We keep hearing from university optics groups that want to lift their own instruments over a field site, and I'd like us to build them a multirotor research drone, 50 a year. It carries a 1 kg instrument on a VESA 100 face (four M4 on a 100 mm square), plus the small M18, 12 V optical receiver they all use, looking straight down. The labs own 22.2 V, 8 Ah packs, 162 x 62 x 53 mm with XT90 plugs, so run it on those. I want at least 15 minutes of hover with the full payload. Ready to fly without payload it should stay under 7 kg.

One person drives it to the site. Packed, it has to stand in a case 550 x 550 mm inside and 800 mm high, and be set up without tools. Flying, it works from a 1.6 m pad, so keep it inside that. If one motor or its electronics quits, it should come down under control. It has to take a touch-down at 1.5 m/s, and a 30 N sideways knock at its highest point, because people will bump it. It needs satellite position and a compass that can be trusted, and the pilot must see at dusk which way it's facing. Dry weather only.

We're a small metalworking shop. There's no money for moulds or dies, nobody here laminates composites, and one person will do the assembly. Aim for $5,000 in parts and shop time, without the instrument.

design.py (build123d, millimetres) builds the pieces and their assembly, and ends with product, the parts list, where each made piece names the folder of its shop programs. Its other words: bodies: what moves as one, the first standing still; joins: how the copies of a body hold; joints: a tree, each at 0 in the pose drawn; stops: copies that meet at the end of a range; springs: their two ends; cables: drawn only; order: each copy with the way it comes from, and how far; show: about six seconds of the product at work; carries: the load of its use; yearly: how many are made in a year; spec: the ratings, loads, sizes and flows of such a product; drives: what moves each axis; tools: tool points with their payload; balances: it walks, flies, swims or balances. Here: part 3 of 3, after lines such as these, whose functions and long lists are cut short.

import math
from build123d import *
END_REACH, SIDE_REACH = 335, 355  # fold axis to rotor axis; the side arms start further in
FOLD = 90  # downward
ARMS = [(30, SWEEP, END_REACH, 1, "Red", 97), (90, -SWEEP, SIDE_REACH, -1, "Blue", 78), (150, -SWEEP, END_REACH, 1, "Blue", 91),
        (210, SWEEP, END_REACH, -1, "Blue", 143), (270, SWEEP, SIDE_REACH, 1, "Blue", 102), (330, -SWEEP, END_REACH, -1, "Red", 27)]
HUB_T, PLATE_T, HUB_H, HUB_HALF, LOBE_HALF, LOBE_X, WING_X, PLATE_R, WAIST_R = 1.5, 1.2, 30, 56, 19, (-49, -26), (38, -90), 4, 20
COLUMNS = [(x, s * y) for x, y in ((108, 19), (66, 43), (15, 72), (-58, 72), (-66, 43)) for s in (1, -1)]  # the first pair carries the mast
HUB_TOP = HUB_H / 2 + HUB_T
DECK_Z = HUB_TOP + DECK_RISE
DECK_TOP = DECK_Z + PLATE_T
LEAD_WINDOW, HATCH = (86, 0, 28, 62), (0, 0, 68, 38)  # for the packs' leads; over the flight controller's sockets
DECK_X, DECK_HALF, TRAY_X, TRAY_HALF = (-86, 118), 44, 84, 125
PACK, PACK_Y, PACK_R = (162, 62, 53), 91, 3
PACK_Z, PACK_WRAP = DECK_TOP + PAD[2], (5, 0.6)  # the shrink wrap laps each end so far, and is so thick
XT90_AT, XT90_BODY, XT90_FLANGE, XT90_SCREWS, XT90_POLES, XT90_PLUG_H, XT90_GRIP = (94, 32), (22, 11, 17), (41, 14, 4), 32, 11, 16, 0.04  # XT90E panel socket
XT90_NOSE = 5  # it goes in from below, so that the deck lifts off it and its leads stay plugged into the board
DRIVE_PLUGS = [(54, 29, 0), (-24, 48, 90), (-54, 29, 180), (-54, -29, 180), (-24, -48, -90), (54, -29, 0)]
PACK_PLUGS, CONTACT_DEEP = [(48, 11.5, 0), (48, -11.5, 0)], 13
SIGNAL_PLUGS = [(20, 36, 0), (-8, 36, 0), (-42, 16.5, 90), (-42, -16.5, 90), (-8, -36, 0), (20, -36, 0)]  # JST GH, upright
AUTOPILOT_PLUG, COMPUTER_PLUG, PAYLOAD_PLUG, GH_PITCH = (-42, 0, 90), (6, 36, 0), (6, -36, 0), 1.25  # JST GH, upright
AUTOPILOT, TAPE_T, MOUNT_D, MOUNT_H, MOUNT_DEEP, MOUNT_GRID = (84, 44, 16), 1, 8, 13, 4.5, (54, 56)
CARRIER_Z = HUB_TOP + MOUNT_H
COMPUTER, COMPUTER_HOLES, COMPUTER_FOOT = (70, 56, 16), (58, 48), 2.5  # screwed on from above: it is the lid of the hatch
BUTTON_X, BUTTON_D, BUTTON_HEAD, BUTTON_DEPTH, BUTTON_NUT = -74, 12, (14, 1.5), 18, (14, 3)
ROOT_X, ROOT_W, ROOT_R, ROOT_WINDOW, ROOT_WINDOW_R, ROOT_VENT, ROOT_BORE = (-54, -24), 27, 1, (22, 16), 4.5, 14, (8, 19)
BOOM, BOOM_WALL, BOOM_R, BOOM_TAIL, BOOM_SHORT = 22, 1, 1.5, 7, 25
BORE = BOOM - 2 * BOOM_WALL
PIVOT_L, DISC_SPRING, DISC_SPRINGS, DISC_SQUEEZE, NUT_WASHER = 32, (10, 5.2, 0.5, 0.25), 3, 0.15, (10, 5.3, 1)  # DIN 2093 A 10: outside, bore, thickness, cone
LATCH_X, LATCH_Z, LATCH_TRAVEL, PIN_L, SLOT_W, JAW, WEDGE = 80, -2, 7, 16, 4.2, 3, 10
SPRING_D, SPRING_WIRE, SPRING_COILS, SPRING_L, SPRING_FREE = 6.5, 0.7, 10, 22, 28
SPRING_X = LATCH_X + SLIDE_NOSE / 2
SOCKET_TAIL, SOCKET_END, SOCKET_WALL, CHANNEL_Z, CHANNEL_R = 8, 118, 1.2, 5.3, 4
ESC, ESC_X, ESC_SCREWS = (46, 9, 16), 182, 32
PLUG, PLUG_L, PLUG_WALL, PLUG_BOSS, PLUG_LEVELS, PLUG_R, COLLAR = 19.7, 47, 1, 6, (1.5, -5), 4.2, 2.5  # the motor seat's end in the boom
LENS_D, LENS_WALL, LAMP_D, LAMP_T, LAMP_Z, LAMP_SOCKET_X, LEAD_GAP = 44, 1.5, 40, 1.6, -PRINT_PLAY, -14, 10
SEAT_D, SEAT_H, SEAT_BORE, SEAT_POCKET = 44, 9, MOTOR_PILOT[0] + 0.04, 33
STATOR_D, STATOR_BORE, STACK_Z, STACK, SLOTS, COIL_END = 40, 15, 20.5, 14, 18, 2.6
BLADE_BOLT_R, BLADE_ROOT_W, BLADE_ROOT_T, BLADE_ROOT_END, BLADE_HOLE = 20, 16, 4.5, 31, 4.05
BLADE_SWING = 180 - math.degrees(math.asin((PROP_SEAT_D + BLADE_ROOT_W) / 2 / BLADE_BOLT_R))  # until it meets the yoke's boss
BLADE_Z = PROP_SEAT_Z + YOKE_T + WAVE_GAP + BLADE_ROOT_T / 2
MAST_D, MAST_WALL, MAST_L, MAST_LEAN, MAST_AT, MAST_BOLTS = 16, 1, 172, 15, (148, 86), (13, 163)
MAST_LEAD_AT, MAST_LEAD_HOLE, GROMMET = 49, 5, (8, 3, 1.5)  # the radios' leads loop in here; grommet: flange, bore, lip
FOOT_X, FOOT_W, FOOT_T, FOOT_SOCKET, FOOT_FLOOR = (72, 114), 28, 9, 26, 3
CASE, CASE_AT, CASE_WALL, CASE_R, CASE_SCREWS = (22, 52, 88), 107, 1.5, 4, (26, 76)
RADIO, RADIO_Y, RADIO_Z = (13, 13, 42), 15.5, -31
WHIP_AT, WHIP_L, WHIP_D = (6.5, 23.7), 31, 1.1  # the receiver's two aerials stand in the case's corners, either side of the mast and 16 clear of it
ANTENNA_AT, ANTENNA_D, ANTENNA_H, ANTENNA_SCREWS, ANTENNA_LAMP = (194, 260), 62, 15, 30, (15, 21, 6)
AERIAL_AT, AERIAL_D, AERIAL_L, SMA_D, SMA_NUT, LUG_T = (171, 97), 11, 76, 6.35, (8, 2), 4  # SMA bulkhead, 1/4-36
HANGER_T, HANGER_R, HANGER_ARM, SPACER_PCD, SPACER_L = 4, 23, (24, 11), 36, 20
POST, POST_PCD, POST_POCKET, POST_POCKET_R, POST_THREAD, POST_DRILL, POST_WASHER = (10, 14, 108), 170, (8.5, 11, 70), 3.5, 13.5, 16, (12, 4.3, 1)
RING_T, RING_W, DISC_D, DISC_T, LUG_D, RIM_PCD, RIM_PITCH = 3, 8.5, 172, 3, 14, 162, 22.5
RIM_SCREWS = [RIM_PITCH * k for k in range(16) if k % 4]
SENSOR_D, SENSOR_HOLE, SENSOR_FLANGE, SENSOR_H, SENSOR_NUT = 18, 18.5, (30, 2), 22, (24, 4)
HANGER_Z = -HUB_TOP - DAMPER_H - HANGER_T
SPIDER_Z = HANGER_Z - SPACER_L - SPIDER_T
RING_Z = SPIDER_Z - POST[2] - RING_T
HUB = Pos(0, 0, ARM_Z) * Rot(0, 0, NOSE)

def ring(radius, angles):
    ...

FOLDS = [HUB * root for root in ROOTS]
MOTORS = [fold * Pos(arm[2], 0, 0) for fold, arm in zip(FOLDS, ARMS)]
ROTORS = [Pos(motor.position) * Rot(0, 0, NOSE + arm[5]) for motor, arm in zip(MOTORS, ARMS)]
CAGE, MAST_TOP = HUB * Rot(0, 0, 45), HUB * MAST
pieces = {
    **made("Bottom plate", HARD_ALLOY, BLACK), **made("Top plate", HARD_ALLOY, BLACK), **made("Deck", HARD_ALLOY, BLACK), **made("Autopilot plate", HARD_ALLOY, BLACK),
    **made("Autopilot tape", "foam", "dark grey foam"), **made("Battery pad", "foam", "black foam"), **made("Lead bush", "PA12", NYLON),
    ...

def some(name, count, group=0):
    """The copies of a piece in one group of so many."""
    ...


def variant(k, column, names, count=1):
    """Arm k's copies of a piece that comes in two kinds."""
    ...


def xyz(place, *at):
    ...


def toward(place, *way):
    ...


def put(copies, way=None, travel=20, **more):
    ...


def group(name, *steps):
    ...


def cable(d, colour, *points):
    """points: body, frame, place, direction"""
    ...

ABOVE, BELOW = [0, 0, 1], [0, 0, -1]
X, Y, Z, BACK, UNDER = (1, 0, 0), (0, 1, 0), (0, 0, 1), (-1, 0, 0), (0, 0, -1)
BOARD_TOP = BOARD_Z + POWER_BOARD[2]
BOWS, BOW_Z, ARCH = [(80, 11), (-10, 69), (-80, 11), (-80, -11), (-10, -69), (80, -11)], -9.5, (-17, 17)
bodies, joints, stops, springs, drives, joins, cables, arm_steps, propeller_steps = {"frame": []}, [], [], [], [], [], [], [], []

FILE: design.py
# Screws: each machine screw without a lock nut goes in with thread locker, which is not listed as a join
# Rails: 22.2 V from both packs in parallel (each XT90-S, 10 AWG, XT60; they are plugged in only within 0.3 V of each other), 114 A at most,
#   to six 40 A controllers, each behind a 30 A fuse on the power board (XT30, 16 AWG), so that a short in one arm leaves five flying.
#   Each controller's current limit is set to 19 A, and the flight controller caps the motors' mean voltage at 18.7 V: that is full thrust, 24 N at 5,250 rpm, on any charge.
#   Three converters on the power board, each behind a 2 A fuse of its own: 5 V 3 A for the flight controller alone;
#   5 V 3 A for the computer, which also stands by at the flight controller's second input; 12 V 1 A for six lamps and the optical head.
# Each motor: three 18 AWG phase leads from the controller in its boom; sensorless, so it has no encoder and no brake.
# Each controller's throttle comes from the flight controller by way of the power board, which also tells it the pack voltage.
# The packs have no cut-off of their own, which would drop the aircraft: the flight controller lands it at 21 V.
# Satellite antenna, telemetry radio, control receiver, computer and arming button plug into the flight controller, the optical head into the computer.
# Stop: the arming button and the radio's kill switch take the throttle from all six controllers; the two pack plugs isolate everything.
for k, (fold, motor, rotor) in enumerate(zip(FOLDS, MOTORS, ROTORS)):
    n = k + 1
    arm, latch, spin = f"arm {n}", f"latch {n}", f"rotor {n}"
    out, inward, left, right = toward(fold, *X), toward(fold, *BACK), toward(fold, *Y), toward(fold, 0, -1, 0)
    (tube,), (foot,) = (variant(k, 2, {END_REACH: f"End {what}", SIDE_REACH: f"Side {what}"}) for what in ("boom", "tip"))
    (lamp_lens,), blades = variant(k, 4, {"Red": "Red lens", "Blue": "Blue lens"}), variant(k, 3, {1: "Anticlockwise blade", -1: "Clockwise blade"}, 2)
    outers, inners, shims, clips, pins, knobs, cheeks, bars, washers, waves, slips = (some(name, 2, k) for name in (
        "Bearing outer ring", "Bearing inner ring", "Shim", "Clip", "Latch pin", "Latch knob", "Cheek", "Stop", "Pivot washer", "Wave washer", "Slip washer"))
    cheek_screws, roof_screws, insert_screws, seat_screws = some("Cheek screw", 12, k), some("Roof screw", 4, k), some("Insert screw", 2, k), some("Seat screw", 4, k)
    root_dowels, cheek_dowels, discs = some("Root dowel", 2, k), some("Cheek dowel", 4, k), some("Disc spring", DISC_SPRINGS, k)
    bodies[arm] = [tube, foot, lamp_lens, *outers, *insert_screws, *seat_screws, *some("Motor screw", 4, k),
                   *[copy for name in ("Controller screw", "Tip screw", "Tip washer", "Lamp screw") for copy in some(name, 2, k)],
                   *[f"{name}-{n}" for name in ("Boom insert", "Pivot sleeve", "Latch spring", "Speed controller", "Lamp board", "Motor seat", "Stator carrier", "Stator stack", "Windings")]]
    bodies[latch] = [f"Latch slide-{n}", *pins, *knobs]
    # The bell is balanced with putty once its magnets are in
    bodies[spin] = [*inners, *shims, *clips, *waves, *slips, *some("Blade bolt", 2, k), *some("Blade nut", 2, k), *some("Propeller screw", 2, k),
                    *[f"{name}-{n}" for name in ("Bell", "Flux ring", "Magnet ring", "Shaft", "Yoke", "Propeller cap")]]
    joints += [{"name": f"fold {n}", "type": "hinge", "on": "frame", "moves": arm, "at": xyz(fold, 0, 0, 0), "axis": left, "range": [0, FOLD],
                "after": {latch: LATCH_TRAVEL}, "holds_by": [washers[0], tube], "lifted": True},
               {"name": latch, "type": "slide", "on": arm, "moves": latch, "at": xyz(fold, LATCH_X, 0, LATCH_Z), "axis": out, "range": [0, LATCH_TRAVEL]},
               {"name": spin, "type": "hinge", "on": arm, "moves": spin, "at": xyz(motor, 0, 0, STACK_Z), "axis": ABOVE}]
    for blade, wave, letter, s in zip(blades, waves, "ab", (1, -1)):
        swing, limit = f"blade {n}{letter}", round(BLADE_SWING - 0.1, 1)
        bodies[swing] = [blade]
        joints.append({"name": swing, "type": "hinge", "on": spin, "moves": swing, "at": xyz(rotor, s * BLADE_BOLT_R, 0, BLADE_Z), "axis": ABOVE, "range": [-limit, limit], "holds_by": [wave, blade]})
        stops += [{"joint": swing, "at": at, "between": [blade, f"Yoke-{n}"]} for at in (-limit, limit)]
    stops += [{"joint": f"fold {n}", "at": at, "between": [tube, bar]} for at, bar in zip((0, FOLD), bars)]
    stops += [{"joint": latch, "at": at, "between": [pins[0], other]} for at, other in ((0, cheeks[0]), (LATCH_TRAVEL, tube))]
    springs.append({"copy": f"Latch spring-{n}", "from": [latch, xyz(fold, SPRING_X, 0, LATCH_Z)], "to": [arm, xyz(fold, SPRING_X + SPRING_L, 0, LATCH_Z)]})
    drives.append({"joint": spin, "by": [f"Stator stack-{n}", f"Magnet ring-{n}"], "rated": 0.35, "peak": 0.55, "speed": 5500 * 6, "brake": False})  # 0.029 N m/A at 12 and 19 A
    joins += [[knob, pin, "glue"] for knob, pin in zip(knobs, pins)] + [[dowel, f"Root block-{n}", "press"] for dowel in root_dowels + cheek_dowels]
    joins += [[outer, f"Stator carrier-{n}", "press"] for outer in outers] + [[f"Shaft-{n}", f"Bell-{n}", "press"]] + [[clip, f"Shaft-{n}", "snap"] for clip in clips]
    joins += [[f"Shaft-{n}", inner, "press"] for inner in inners]  # a light push fit, so that the bell pulls off; the balls hold the rings endwise
    joins += [[f"Stator stack-{n}", f"Stator carrier-{n}", "glue"], [f"Flux ring-{n}", f"Bell-{n}", "glue"], [f"Magnet ring-{n}", f"Flux ring-{n}", "glue"]]
    joins += [[f"Cable bush-{n}", f"Root block-{n}", "glue"], [lamp_lens, foot, "glue"]]
    arm_steps += [
        # No press force passes through the balls. The lower bearing goes on the shaft by its inner ring, then into the carrier by its outer ring; the upper one by both
        #   rings at once. For that one and for the bell, the shaft's lower end stands on the anvil; the bell's ram stops on the shaft's upper end
        group(f"spindle {n}", put(f"Shaft-{n}"), put(clips[0], toward(rotor, *BACK), 8), put(shims[0], ABOVE, 48), put([outers[0], inners[0]], ABOVE, 48)),
        group(f"bell {n}", put(f"Bell-{n}"), put(f"Flux ring-{n}", BELOW, 22), put(f"Magnet ring-{n}", BELOW, 20)),
        group(f"motor {n}", put(f"Stator carrier-{n}"), put(f"@spindle {n}", BELOW, 48), put([outers[1], inners[1]], ABOVE, 22),
              put([f"Stator stack-{n}", f"Windings-{n}"], ABOVE, 38), put(shims[1], ABOVE, 18), put(f"@bell {n}", ABOVE, 38), put(clips[1], toward(rotor, *BACK), 28)),
        group(f"seat {n}", put(f"Motor seat-{n}"), put(f"@motor {n}", ABOVE, 15), put(some("Motor screw", 4, k), BELOW, 30)),
        group(f"tip {n}", put(foot), put(lamp_lens, ABOVE, 25), put(f"Lamp board-{n}", ABOVE, 15), put(some("Lamp screw", 2, k), ABOVE, 12)),
        group(f"insert {n}", put(f"Boom insert-{n}"), put(f"Pivot sleeve-{n}", left, 22), put(f"Latch spring-{n}", path=[[-15 * v for v in out], [0, 0, -15]]), put(f"Latch slide-{n}", BELOW, 15)),
        # The controller's XT30 plug is higher than the insert's channel: the leads go through the bare tube, and the insert slides in under them
        group(f"boom {n}", put(tube), put(f"Speed controller-{n}", out, 190), put(some("Controller screw", 2, k), right, 10), put(f"@insert {n}", inward, 135),
              *[put(copy, way, 10) for copy, way in zip(insert_screws, (left, right))], put(f"@seat {n}", out, 60), put(seat_screws[:2], left, 10), put(seat_screws[2:], right, 10),
              put(f"@tip {n}", BELOW, 20), put(some("Tip washer", 2, k), BELOW, 10), put(some("Tip screw", 2, k), BELOW, 16)),
        *[group(f"knob {n}{letter}", put(pin), put(knob, way, 25)) for pin, knob, letter, way in zip(pins, knobs, "ab", (right, left))],
        group(f"pivot {n}", put(f"Pivot bolt-{n}"), *[put(disc, left, 42) for disc in discs[::-1]]),
        group(arm, put(f"Root block-{n}"), put(f"Cable bush-{n}", inward, 35), put(root_dowels, BELOW, 8), put(cheek_dowels[:2], left, 8), put(cheek_dowels[2:], right, 8),
              put(cheeks[1], right, 10), put(cheek_screws[6:10], right, 10), put([*bars, f"Roof-{n}"], left, 35), put(cheek_screws[10:] + roof_screws[2:], right, 12),
              put(f"@pivot {n}", right, 42), put(washers[1], left, 40), put(f"@boom {n}", left, 45), put(washers[0], left, 15),
              put(cheeks[0], left, 15), put(cheek_screws[:6] + roof_screws[:2], left, 12), put(f"Nut washer-{n}", left, 10), put(f"Pivot nut-{n}", left, 12),
              put(f"@knob {n}a", left, 28), put(f"@knob {n}b", right, 28)),
        put(f"@{arm}", ABOVE, 45), put(some("Root screw", 6, k)[:2], BELOW, 10)]
    propeller_steps += [
        group(f"propeller {n}", put(f"Yoke-{n}"), put(waves, ABOVE, 10), put(blades, ABOVE, 15), put(slips, ABOVE, 10), put(f"Propeller cap-{n}", ABOVE, 15),
              put(some("Blade bolt", 2, k), ABOVE, 20), put(some("Blade nut", 2, k), BELOW, 10)),
        put(f"@propeller {n}", ABOVE, 20), put(some("Propeller screw", 2, k), ABOVE, 20)]

    def through_fold(y, *arch):
        z = CHANNEL_Z + 2
        return [("frame", fold, (ROOT_X[0], y, 1), X), ("frame", fold, (ROOT_X[1] - 4, y, 3.5), (1, 0, 0.15)), *[("frame", fold, (x, y, high), X) for x, high in arch],
                (arm, fold, (-SOCKET_TAIL, y, z), (1, 0, -0.3 * len(arch))), (arm, fold, (SOCKET_TAIL, y, z), X), (arm, fold, (SOCKET_END, y, z), X)]

    x, y, heading = DRIVE_PLUGS[k]
    mouth, signal = HUB * Pos(x, y, BOARD_TOP + 2.5) * Rot(0, 0, heading), HUB * Pos(*SIGNAL_PLUGS[k][:2], BOARD_TOP + 4)
    esc_in, esc_out, esc_y = ESC_X - ESC[0] / 2, ESC_X + ESC[0] / 2, (ESC[1] - BORE) / 2
    bow = HUB * Pos(*BOWS[k], BOW_Z) * Rot(0, 0, heading)
    for s, colour in ((-1, "red"), (1, "black")):  # plus is the right-hand pole, seen from the board
        cables.append(cable(3, colour, *[("frame", mouth, (x, 2.5 * s, 0), X) for x in (-CONTACT_DEEP, 0)], ("frame", bow, (0, 2.2 * s, 0), X), *through_fold(1.7 * s), (arm, fold, (esc_in, esc_y, 3 * s), X)))
    for pole, colour in zip((-1.5, -0.5, 0.5, 1.5), ("white", "black", "red", "black")):  # throttle and its return, lamp and its return
        across = GH_PITCH * pole
        start = [("frame", signal * Rot(0, 0, SIGNAL_PLUGS[k][2]), (across, 0, 0), Z), ("frame", signal * Rot(0, 0, heading), (10, across, 9), X), *through_fold(across + math.copysign(3.5, pole), ARCH)]
        lamp = [(arm, fold, (esc_out, across + 3.5, 0), X), *[(arm, motor, (x, across - GH_PITCH, z), X) for x, z in ((-BOOM_SHORT - PLUG_L, -3.8), (-BOOM_SHORT, -3.8), (LAMP_SOCKET_X, LAMP_Z - LAMP_T - 2))]]
        cables.append(cable(1, colour, *start, *(lamp if pole > 0 else [(arm, fold, (esc_in, across - 3.5, 6.5), X)])))
    for s in (-1, 0, 1):
        cables.append(cable(2.2, "black", (arm, fold, (esc_out, esc_y, 4 * s), X), (arm, motor, (-BOOM_SHORT - PLUG_L, 2.6 * s, 4.5), X),
                            (arm, motor, (-SEAT_D / 2, 2.6 * s, 4.5), X), (arm, motor, (-14, 2.6 * s, 12.5), Z), (arm, motor, (-14, 2.6 * s, STACK_Z - COIL_END), Z)))

for side, (plug_x, plug_y, _) in zip((1, -1), PACK_PLUGS):
    for s, colour in ((1, "red"), (-1, "black")):
        pole, top = (XT90_AT[0] + s * XT90_POLES / 2, side * XT90_AT[1]), DECK_Z + XT90_NOSE + XT90_PLUG_H
        cables.append(cable(5.5, colour, ("frame", HUB, (PACK[0] / 2, side * (PACK_Y + 16 + 4 * s), PACK_Z + 20 - 3 * s), X),
                            ("frame", HUB, (112 + 5 * s, side * (PACK_Y - 12), PACK_Z + 34 + 2 * s), (0, -side, 0.5)), ("frame", HUB, (*pole, top), UNDER)))
        cables.append(cable(5.5, colour, ("frame", HUB, (*pole, DECK_Z - XT90_BODY[2]), UNDER),
                            ("frame", HUB, (LEAD_WINDOW[0] + 1.5 * s, side * 19 - 3.6 * s, HUB_TOP), (-0.7, -0.5 * side, -1)), *[("frame", HUB, (x, plug_y - 3.6 * s, BOARD_TOP + 4), BACK) for x in (plug_x, plug_x - CONTACT_DEEP)]))

AUTOPILOT_TOP = CARRIER_Z + PLATE_T + TAPE_T + AUTOPILOT[2]


def to_autopilot(x, y):
    return "frame", HUB, (x, y, AUTOPILOT_TOP - 3), UNDER


cables += [
    cable(3, "black", ("frame", HUB, (*AUTOPILOT_PLUG[:2], BOARD_TOP + 4), Z), ("frame", HUB, (-52, 12, AUTOPILOT_TOP - 2), Z), ("frame", HUB, (-40, 12, AUTOPILOT_TOP + 10), X), to_autopilot(-28, 12)),
    cable(2.5, "red", ("frame", HUB, (*COMPUTER_PLUG[:2], BOARD_TOP + 4), Z), ("frame", HUB, (18, 32, 11), (1, -0.4, 0)), ("frame", HUB, (36, 20, 11), (1, -0.5, 0)),
          ("frame", HUB, (50, 14, HUB_TOP + 12), Z), ("frame", HUB, (50, 16, DECK_Z - 4), Z), ("frame", HUB, (COMPUTER[0] / 2, 16, DECK_TOP + 9), BACK)),
    cable(2.5, "black", ("frame", HUB, (-COMPUTER[0] / 2, -8, DECK_TOP + 9), BACK), ("frame", HUB, (-55, -8, DECK_TOP), UNDER), ("frame", HUB, (-42, -5, DECK_Z - 8), X),
          ("frame", HUB, (-10, -7, DECK_Z - 6), X), to_autopilot(0, -12)),
    *[cable(1, colour, ("frame", HUB, (BUTTON_X, 2 * s, DECK_TOP - BUTTON_DEPTH), UNDER), ("frame", HUB, (-64, s - 6, DECK_TOP - BUTTON_DEPTH - 8), X),
            ("frame", HUB, (-38, s - 12, DECK_Z - 8), X), to_autopilot(-28, s - 12)) for s, colour in ((1, "red"), (-1, "black"))],
    cable(3, "black", ("frame", HUB, (ANTENNA_AT[0], 0, ANTENNA_AT[1]), UNDER), ("frame", MAST_TOP, (4.2, 0, MAST_BOLTS[1]), UNDER), ("frame", MAST_TOP, (4.2, 0, MAST_BOLTS[0]), UNDER),
          ("frame", MAST_TOP, (2.5, 0, -FOOT_FLOOR - 2), UNDER), ("frame", HUB, (DECK_X[1], 0, DECK_Z - 9), BACK), ("frame", HUB, (42, 6, DECK_Z - 5), BACK), to_autopilot(28, 12)),
    *[cable(1, "black", ("frame", MAST_TOP, (u - 1, s * (CASE[1] / 2 - 7 + v), CASE_AT + RADIO_Z), UNDER), ("frame", MAST_TOP, (u - 1, s * (CASE[1] / 2 - 5 + v), CASE_AT - CASE[2] / 2), UNDER),
            *[("frame", MAST_TOP, (u, s * y, MAST_LEAD_AT - v), (0, -s, 0)) for y in (MAST_D / 2 + 2, MAST_D / 2 - 3)], ("frame", MAST_TOP, (u - 2, s * (1.5 - v), MAST_LEAD_AT - 10), UNDER),
            ("frame", MAST_TOP, (u - 4, s * (1.5 - v), MAST_BOLTS[0]), UNDER), ("frame", MAST_TOP, (u - 2, s * (1.5 - v), -FOOT_FLOOR - 2), UNDER),
            ("frame", HUB, (DECK_X[1], s * (3.5 - v), DECK_Z - 5 - u), BACK), ("frame", HUB, (42, s * (3 - v) - 3, DECK_Z - 5 - u), BACK), to_autopilot(21 - 7 * s + u, s * (12 - v)))
      for s in (1, -1) for u, v in ring(0.65, (90, 210, 330))],  # each radio's supply, return and data
    cable(1.8, "black", ("frame", MAST_TOP, (1.3, 7 - CASE[1] / 2, CASE_AT + RADIO_Z), UNDER), ("frame", MAST_TOP, (1.3, 5 - CASE[1] / 2, CASE_AT - CASE[2] / 2), UNDER),
          ("frame", MAST_TOP, (6, -MAST_D / 2 - 2, CASE_AT - CASE[2] / 2 - 22), (0, 0.1, -1)), ("frame", HUB, (AERIAL_AT[0] - 4, -19, AERIAL_AT[1] + 10), UNDER),
          ("frame", HUB, (AERIAL_AT[0], -LUG_T / 2 - 5, AERIAL_AT[1]), Y)),
    *[cable(WHIP_D, "black", *[("frame", MAST_TOP, (x, y, CASE_AT + RADIO_Z + RADIO[2] + z), way) for x, y, z, way in lead],
            *[("frame", MAST_TOP, (-WHIP_AT[0], s * WHIP_AT[1], CASE_AT + RADIO_Z + RADIO[2] + z), Z) for z in (7, WHIP_L)]) for s, lead in
      ((1, [(-WHIP_AT[0], RADIO_Y + 4, 0, Z)]), (-1, [(-WHIP_AT[0], RADIO_Y - 3, 0, Z), *[(-MAST_D / 2 - 0.75, y, 4, (0, -1, 0)) for y in (5, -5)], (-WHIP_AT[0], -RADIO_Y - 3, 2, (0, -1, 0))]))],
    cable(2.6, "black", ("frame", HUB, (*PAYLOAD_PLUG[:2], BOARD_TOP + 4), Z), ("frame", HUB, (7, -45, 10), (0.1, -1, 0)), ("frame", HUB, (9, -54, 0), UNDER), ("frame", HUB, (9, -38, -HUB_TOP), (0, 1, -0.6)),
          ("frame", CAGE, (-1.2, 0, HANGER_Z + HANGER_T), UNDER), ("frame", CAGE, (-1.2, 0, SPIDER_Z), UNDER), ("frame", CAGE, (0, -16, SPIDER_Z - 10), (0, -1, 0)),
          ("frame", CAGE, (0, 7 - POST_PCD / 2, SPIDER_Z - 24), UNDER), ("frame", CAGE, (0, 7 - POST_PCD / 2, RING_Z + 26), UNDER), ("frame", CAGE, (0, -SENSOR_D / 2, RING_Z + 13), Y)),
    cable(2, "black", ("frame", HUB, (COMPUTER[0] / 2, -4, DECK_TOP + 9), X), ("frame", HUB, (50, -4, DECK_Z - 4), UNDER), ("frame", HUB, (52, 0, 0), UNDER),
          ("frame", HUB, (38, 0, -HUB_TOP - 5), BACK), ("frame", CAGE, (1.4, 0, HANGER_Z + HANGER_T), UNDER), ("frame", CAGE, (1.4, 0, SPIDER_Z), UNDER), ("frame", CAGE, (2.6, -16, SPIDER_Z - 10), (0, -1, 0)),
          ("frame", CAGE, (2.6, 7 - POST_PCD / 2, SPIDER_Z - 24), UNDER), ("frame", CAGE, (2.6, 7 - POST_PCD / 2, RING_Z + 26), UNDER), ("frame", CAGE, (2.6, 0.4 - SENSOR_D / 2, RING_Z + 13), Y)),
]

port, starboard, up_the_mast = toward(HUB, *Y), toward(HUB, 0, -1, 0), toward(MAST_TOP, *Z)
mast_front, mast_back = toward(MAST_TOP, *X), toward(MAST_TOP, *BACK)
# The flight controller, the radios and the foam under the packs are stuck on with double-sided tape
joins += [["Autopilot tape-1", "Autopilot plate-1", "glue"], ["Flight controller-1", "Autopilot tape-1", "glue"], ["Telemetry radio-1", "Radio case-2", "glue"],
          ["Control receiver-1", "Radio case-2", "glue"], ["Radio case-1", "Mast-1", "clamp"], ["Radio case-2", "Mast-1", "clamp"], ["Lead bush-1", "Top plate-1", "glue"]]
joins += [[nut, "Deck-1", "press"] for nut in some("Computer nut", 4)] + [["Hanger grommet-1", "Hanger plate-1", "snap"], ["Spider grommet-1", "Spider-1", "snap"]]
for n in (1, 2):
    joins += [[f"Battery pad-{n}", "Deck-1", "glue"], [f"Mast grommet-{n}", "Mast-1", "snap"]]
    joins += [[f"Battery strap-{n}", f"Battery-{n}", "tie"], [f"Battery strap-{n}", "Deck-1", "tie"]]  # the straps are webbing, closed by hook and loop
    joins.append([f"Battery plug-{n}", f"Battery socket-{n}", "press"])  # its sprung contacts hold it, and a hand pulls it
order = [
    group("cage", put("Hanger plate-1"), put("Hanger grommet-1", ABOVE, 10), put(some("Cage damper", 4), ABOVE), put(some("Hanger washer", 4), BELOW), put(some("Hanger screw", 4), BELOW),
          put(some("Cage spacer", 4), BELOW), put(some("Spacer screw", 4, 1), ABOVE),
          put("Spider-1", BELOW), put("Spider grommet-1", BELOW, 10), put(some("Spacer screw", 4), BELOW), put(some("Post", 4), BELOW), put(some("Post washer", 4), ABOVE), put(some("Post screw", 4), ABOVE),
          group("instrument", put("Payload plate-1"), put("Payload ring-1", ABOVE), put(some("Rim screw", len(RIM_SCREWS)), BELOW), put("Optical head-1", BELOW, 30), put("Optical head nut-1", ABOVE, 25)),
          put("@instrument", BELOW, 30), put(some("Landing pad", 4), BELOW)),
    put("@cage"),
    group("base", put("Bottom plate-1"), put(some("Hub standoff", len(COLUMNS)) + some("Board spacer", 4), ABOVE), put(some("Standoff screw", len(COLUMNS)) + some("Board screw", 4), BELOW),
          put("Power board-1", ABOVE, 30), put(some("Board screw", 4, 1), ABOVE)),
    put("@base", ABOVE), put(some("Damper screw", 4), ABOVE),
    *arm_steps,
    # The arms' leads and the packs' two XT60 are plugged in while the hub is open; the lid is lowered over the XT90 sockets at their other ends
    group("lid", put("Top plate-1"), put(["Lead bush-1", *some("Autopilot damper", 4)], ABOVE), put(some("Autopilot screw", 4), BELOW), put("Autopilot plate-1", ABOVE), put(some("Autopilot screw", 4, 1), ABOVE),
          put("Autopilot tape-1", ABOVE), put("Flight controller-1", ABOVE)),
    put("@lid", ABOVE, 30), put([copy for k in range(len(ARMS)) for copy in some("Root screw", 6, k)[2:]], ABOVE, 10), put(some("Deck standoff", len(COLUMNS)), ABOVE, 10),
    group("deck", put("Deck-1"), put(some("Computer nut", 4), BELOW, 5), put(["Arming button-1", "Mast foot-1"], ABOVE, 25), put(["Button nut-1", *some("Foot screw", 4)], BELOW, 22)),
    put("@deck", ABOVE, 30), put(some("Standoff screw", len(COLUMNS), 1), ABOVE, 10),
    put(some("Battery socket", 2), path=[[0, 0, -8], [50 * v for v in toward(HUB, *X)]]), put(some("Socket screw", 4), ABOVE, 10),
    group("antenna", put("Antenna holder-1"), put("Satellite antenna-1", ABOVE), put(some("Antenna screw", 2), BELOW, 10)),
    group("radios", put("Radio case-2"), put(["Telemetry radio-1", "Control receiver-1"], mast_front)),
    group("mast", put("Mast-1"), put("Mast grommet-1", port, 8), put("Mast grommet-2", starboard, 8), put("@antenna", up_the_mast), put("Mast bolt-2", starboard, 30), put("Mast nut-2", port, 10), put("@radios", mast_back), put("Radio case-1", mast_front),
          put(some("Case screw", 2), mast_front, 25), put(some("Case screw", 2, 1), mast_back, 25)),
    put("@mast", up_the_mast, 30), put("Mast bolt-1", starboard, 30), put("Mast nut-1", port, 10), put("Aerial-1", port, 15), put("Aerial nut-1", starboard, 10),
    # All leads are plugged into the flight controller through the deck's hatch; then the computer shuts it
    put("Companion computer-1", ABOVE, 25), put(some("Computer screw", 4), ABOVE, 22),
    put(some("Battery pad", 2), ABOVE), put(some("Battery plug", 2), ABOVE, 14),
    *[step for n in (1, 2) for step in (put([f"Battery-{n}", f"Balance plug-{n}"], ABOVE, 60), put(f"Battery strap-{n}", in_place="threaded"))],
    *propeller_steps,
]


def all_of(joint, value):
    return {f"{joint} {k + 1}": value for k in range(len(ARMS))}


def rotors_at(turns):
    """So many turns, each rotor its own way, ending with the yoke across the boom."""
    return {f"rotor {k + 1}": (bearing + sweep - heading + 270) % 360 - 180 + spin * 360 * turns for k, (bearing, sweep, _, spin, _, heading) in enumerate(ARMS)}


def blades_at(angle):
    """At 90 both lie inward along the boom, where the magnets' cogging keeps them, and the folded aircraft stands on its six tips."""
    return {f"blade {k + 1}{letter}": s * angle for k in range(len(ARMS)) for letter, s in (("a", 1), ("b", -1))}


THRUST, KNOCK, LOCK_MOMENT, LOCK_LEVER = 24, 30, 20000, 300  # N at 0.55 N m and 5,250 rpm; N; N mm on the latch, and where it is put on the boom
LANDING = 1100  # N, a touch-down at 1.5 m/s
product = {
    "name": "Research hexacopter", "yearly": 50, "pieces": pieces, "bodies": bodies, "joins": joins, "joints": joints, "stops": stops, "springs": springs,
    "drives": drives, "cables": cables, "order": order, "balances": True,
    "tools": [{"on": "Payload ring-1", "at": xyz(CAGE, 0, 0, RING_Z + RING_T), "payload_kg": 1}],
    "carries": [{"on": ["Payload ring-1"], "newtons": 20}],  # 1 kg at full climb
    "show": [{"light": True, "seconds": 0.2}, {"move": rotors_at(4), "seconds": 2.8, "steady": True}, {"move": {**blades_at(90), **all_of("latch", LATCH_TRAVEL)}, "seconds": 0.6},
             {"move": all_of("fold", FOLD), "seconds": 1.1}, {"move": all_of("fold", 0), "seconds": 1.1}, {"move": {**blades_at(0), **all_of("latch", 0)}, "seconds": 0.6}],
    "spec": {"grams": 5300,
             "volts": 22.2, "watts": 2530, "mates": [["Payload ring-1", "VESA 100"]],
             "loads": [*[{"on": f"Yoke-{k + 1}", "newtons": THRUST, "way": ABOVE} for k in range(2)],  # full thrust on each kind of arm
                       {"on": "End boom-1", "newtons": round(LOCK_MOMENT / LOCK_LEVER), "way": BELOW, "at": xyz(FOLDS[0], LOCK_LEVER, 0, BOOM / 2)},
                       *[{"on": "Satellite antenna-1", "newtons": KNOCK, "way": way} for way in (port, toward(HUB, *X))],
                       {"on": "Hanger plate-1", "newtons": LANDING, "way": BELOW}]},
}
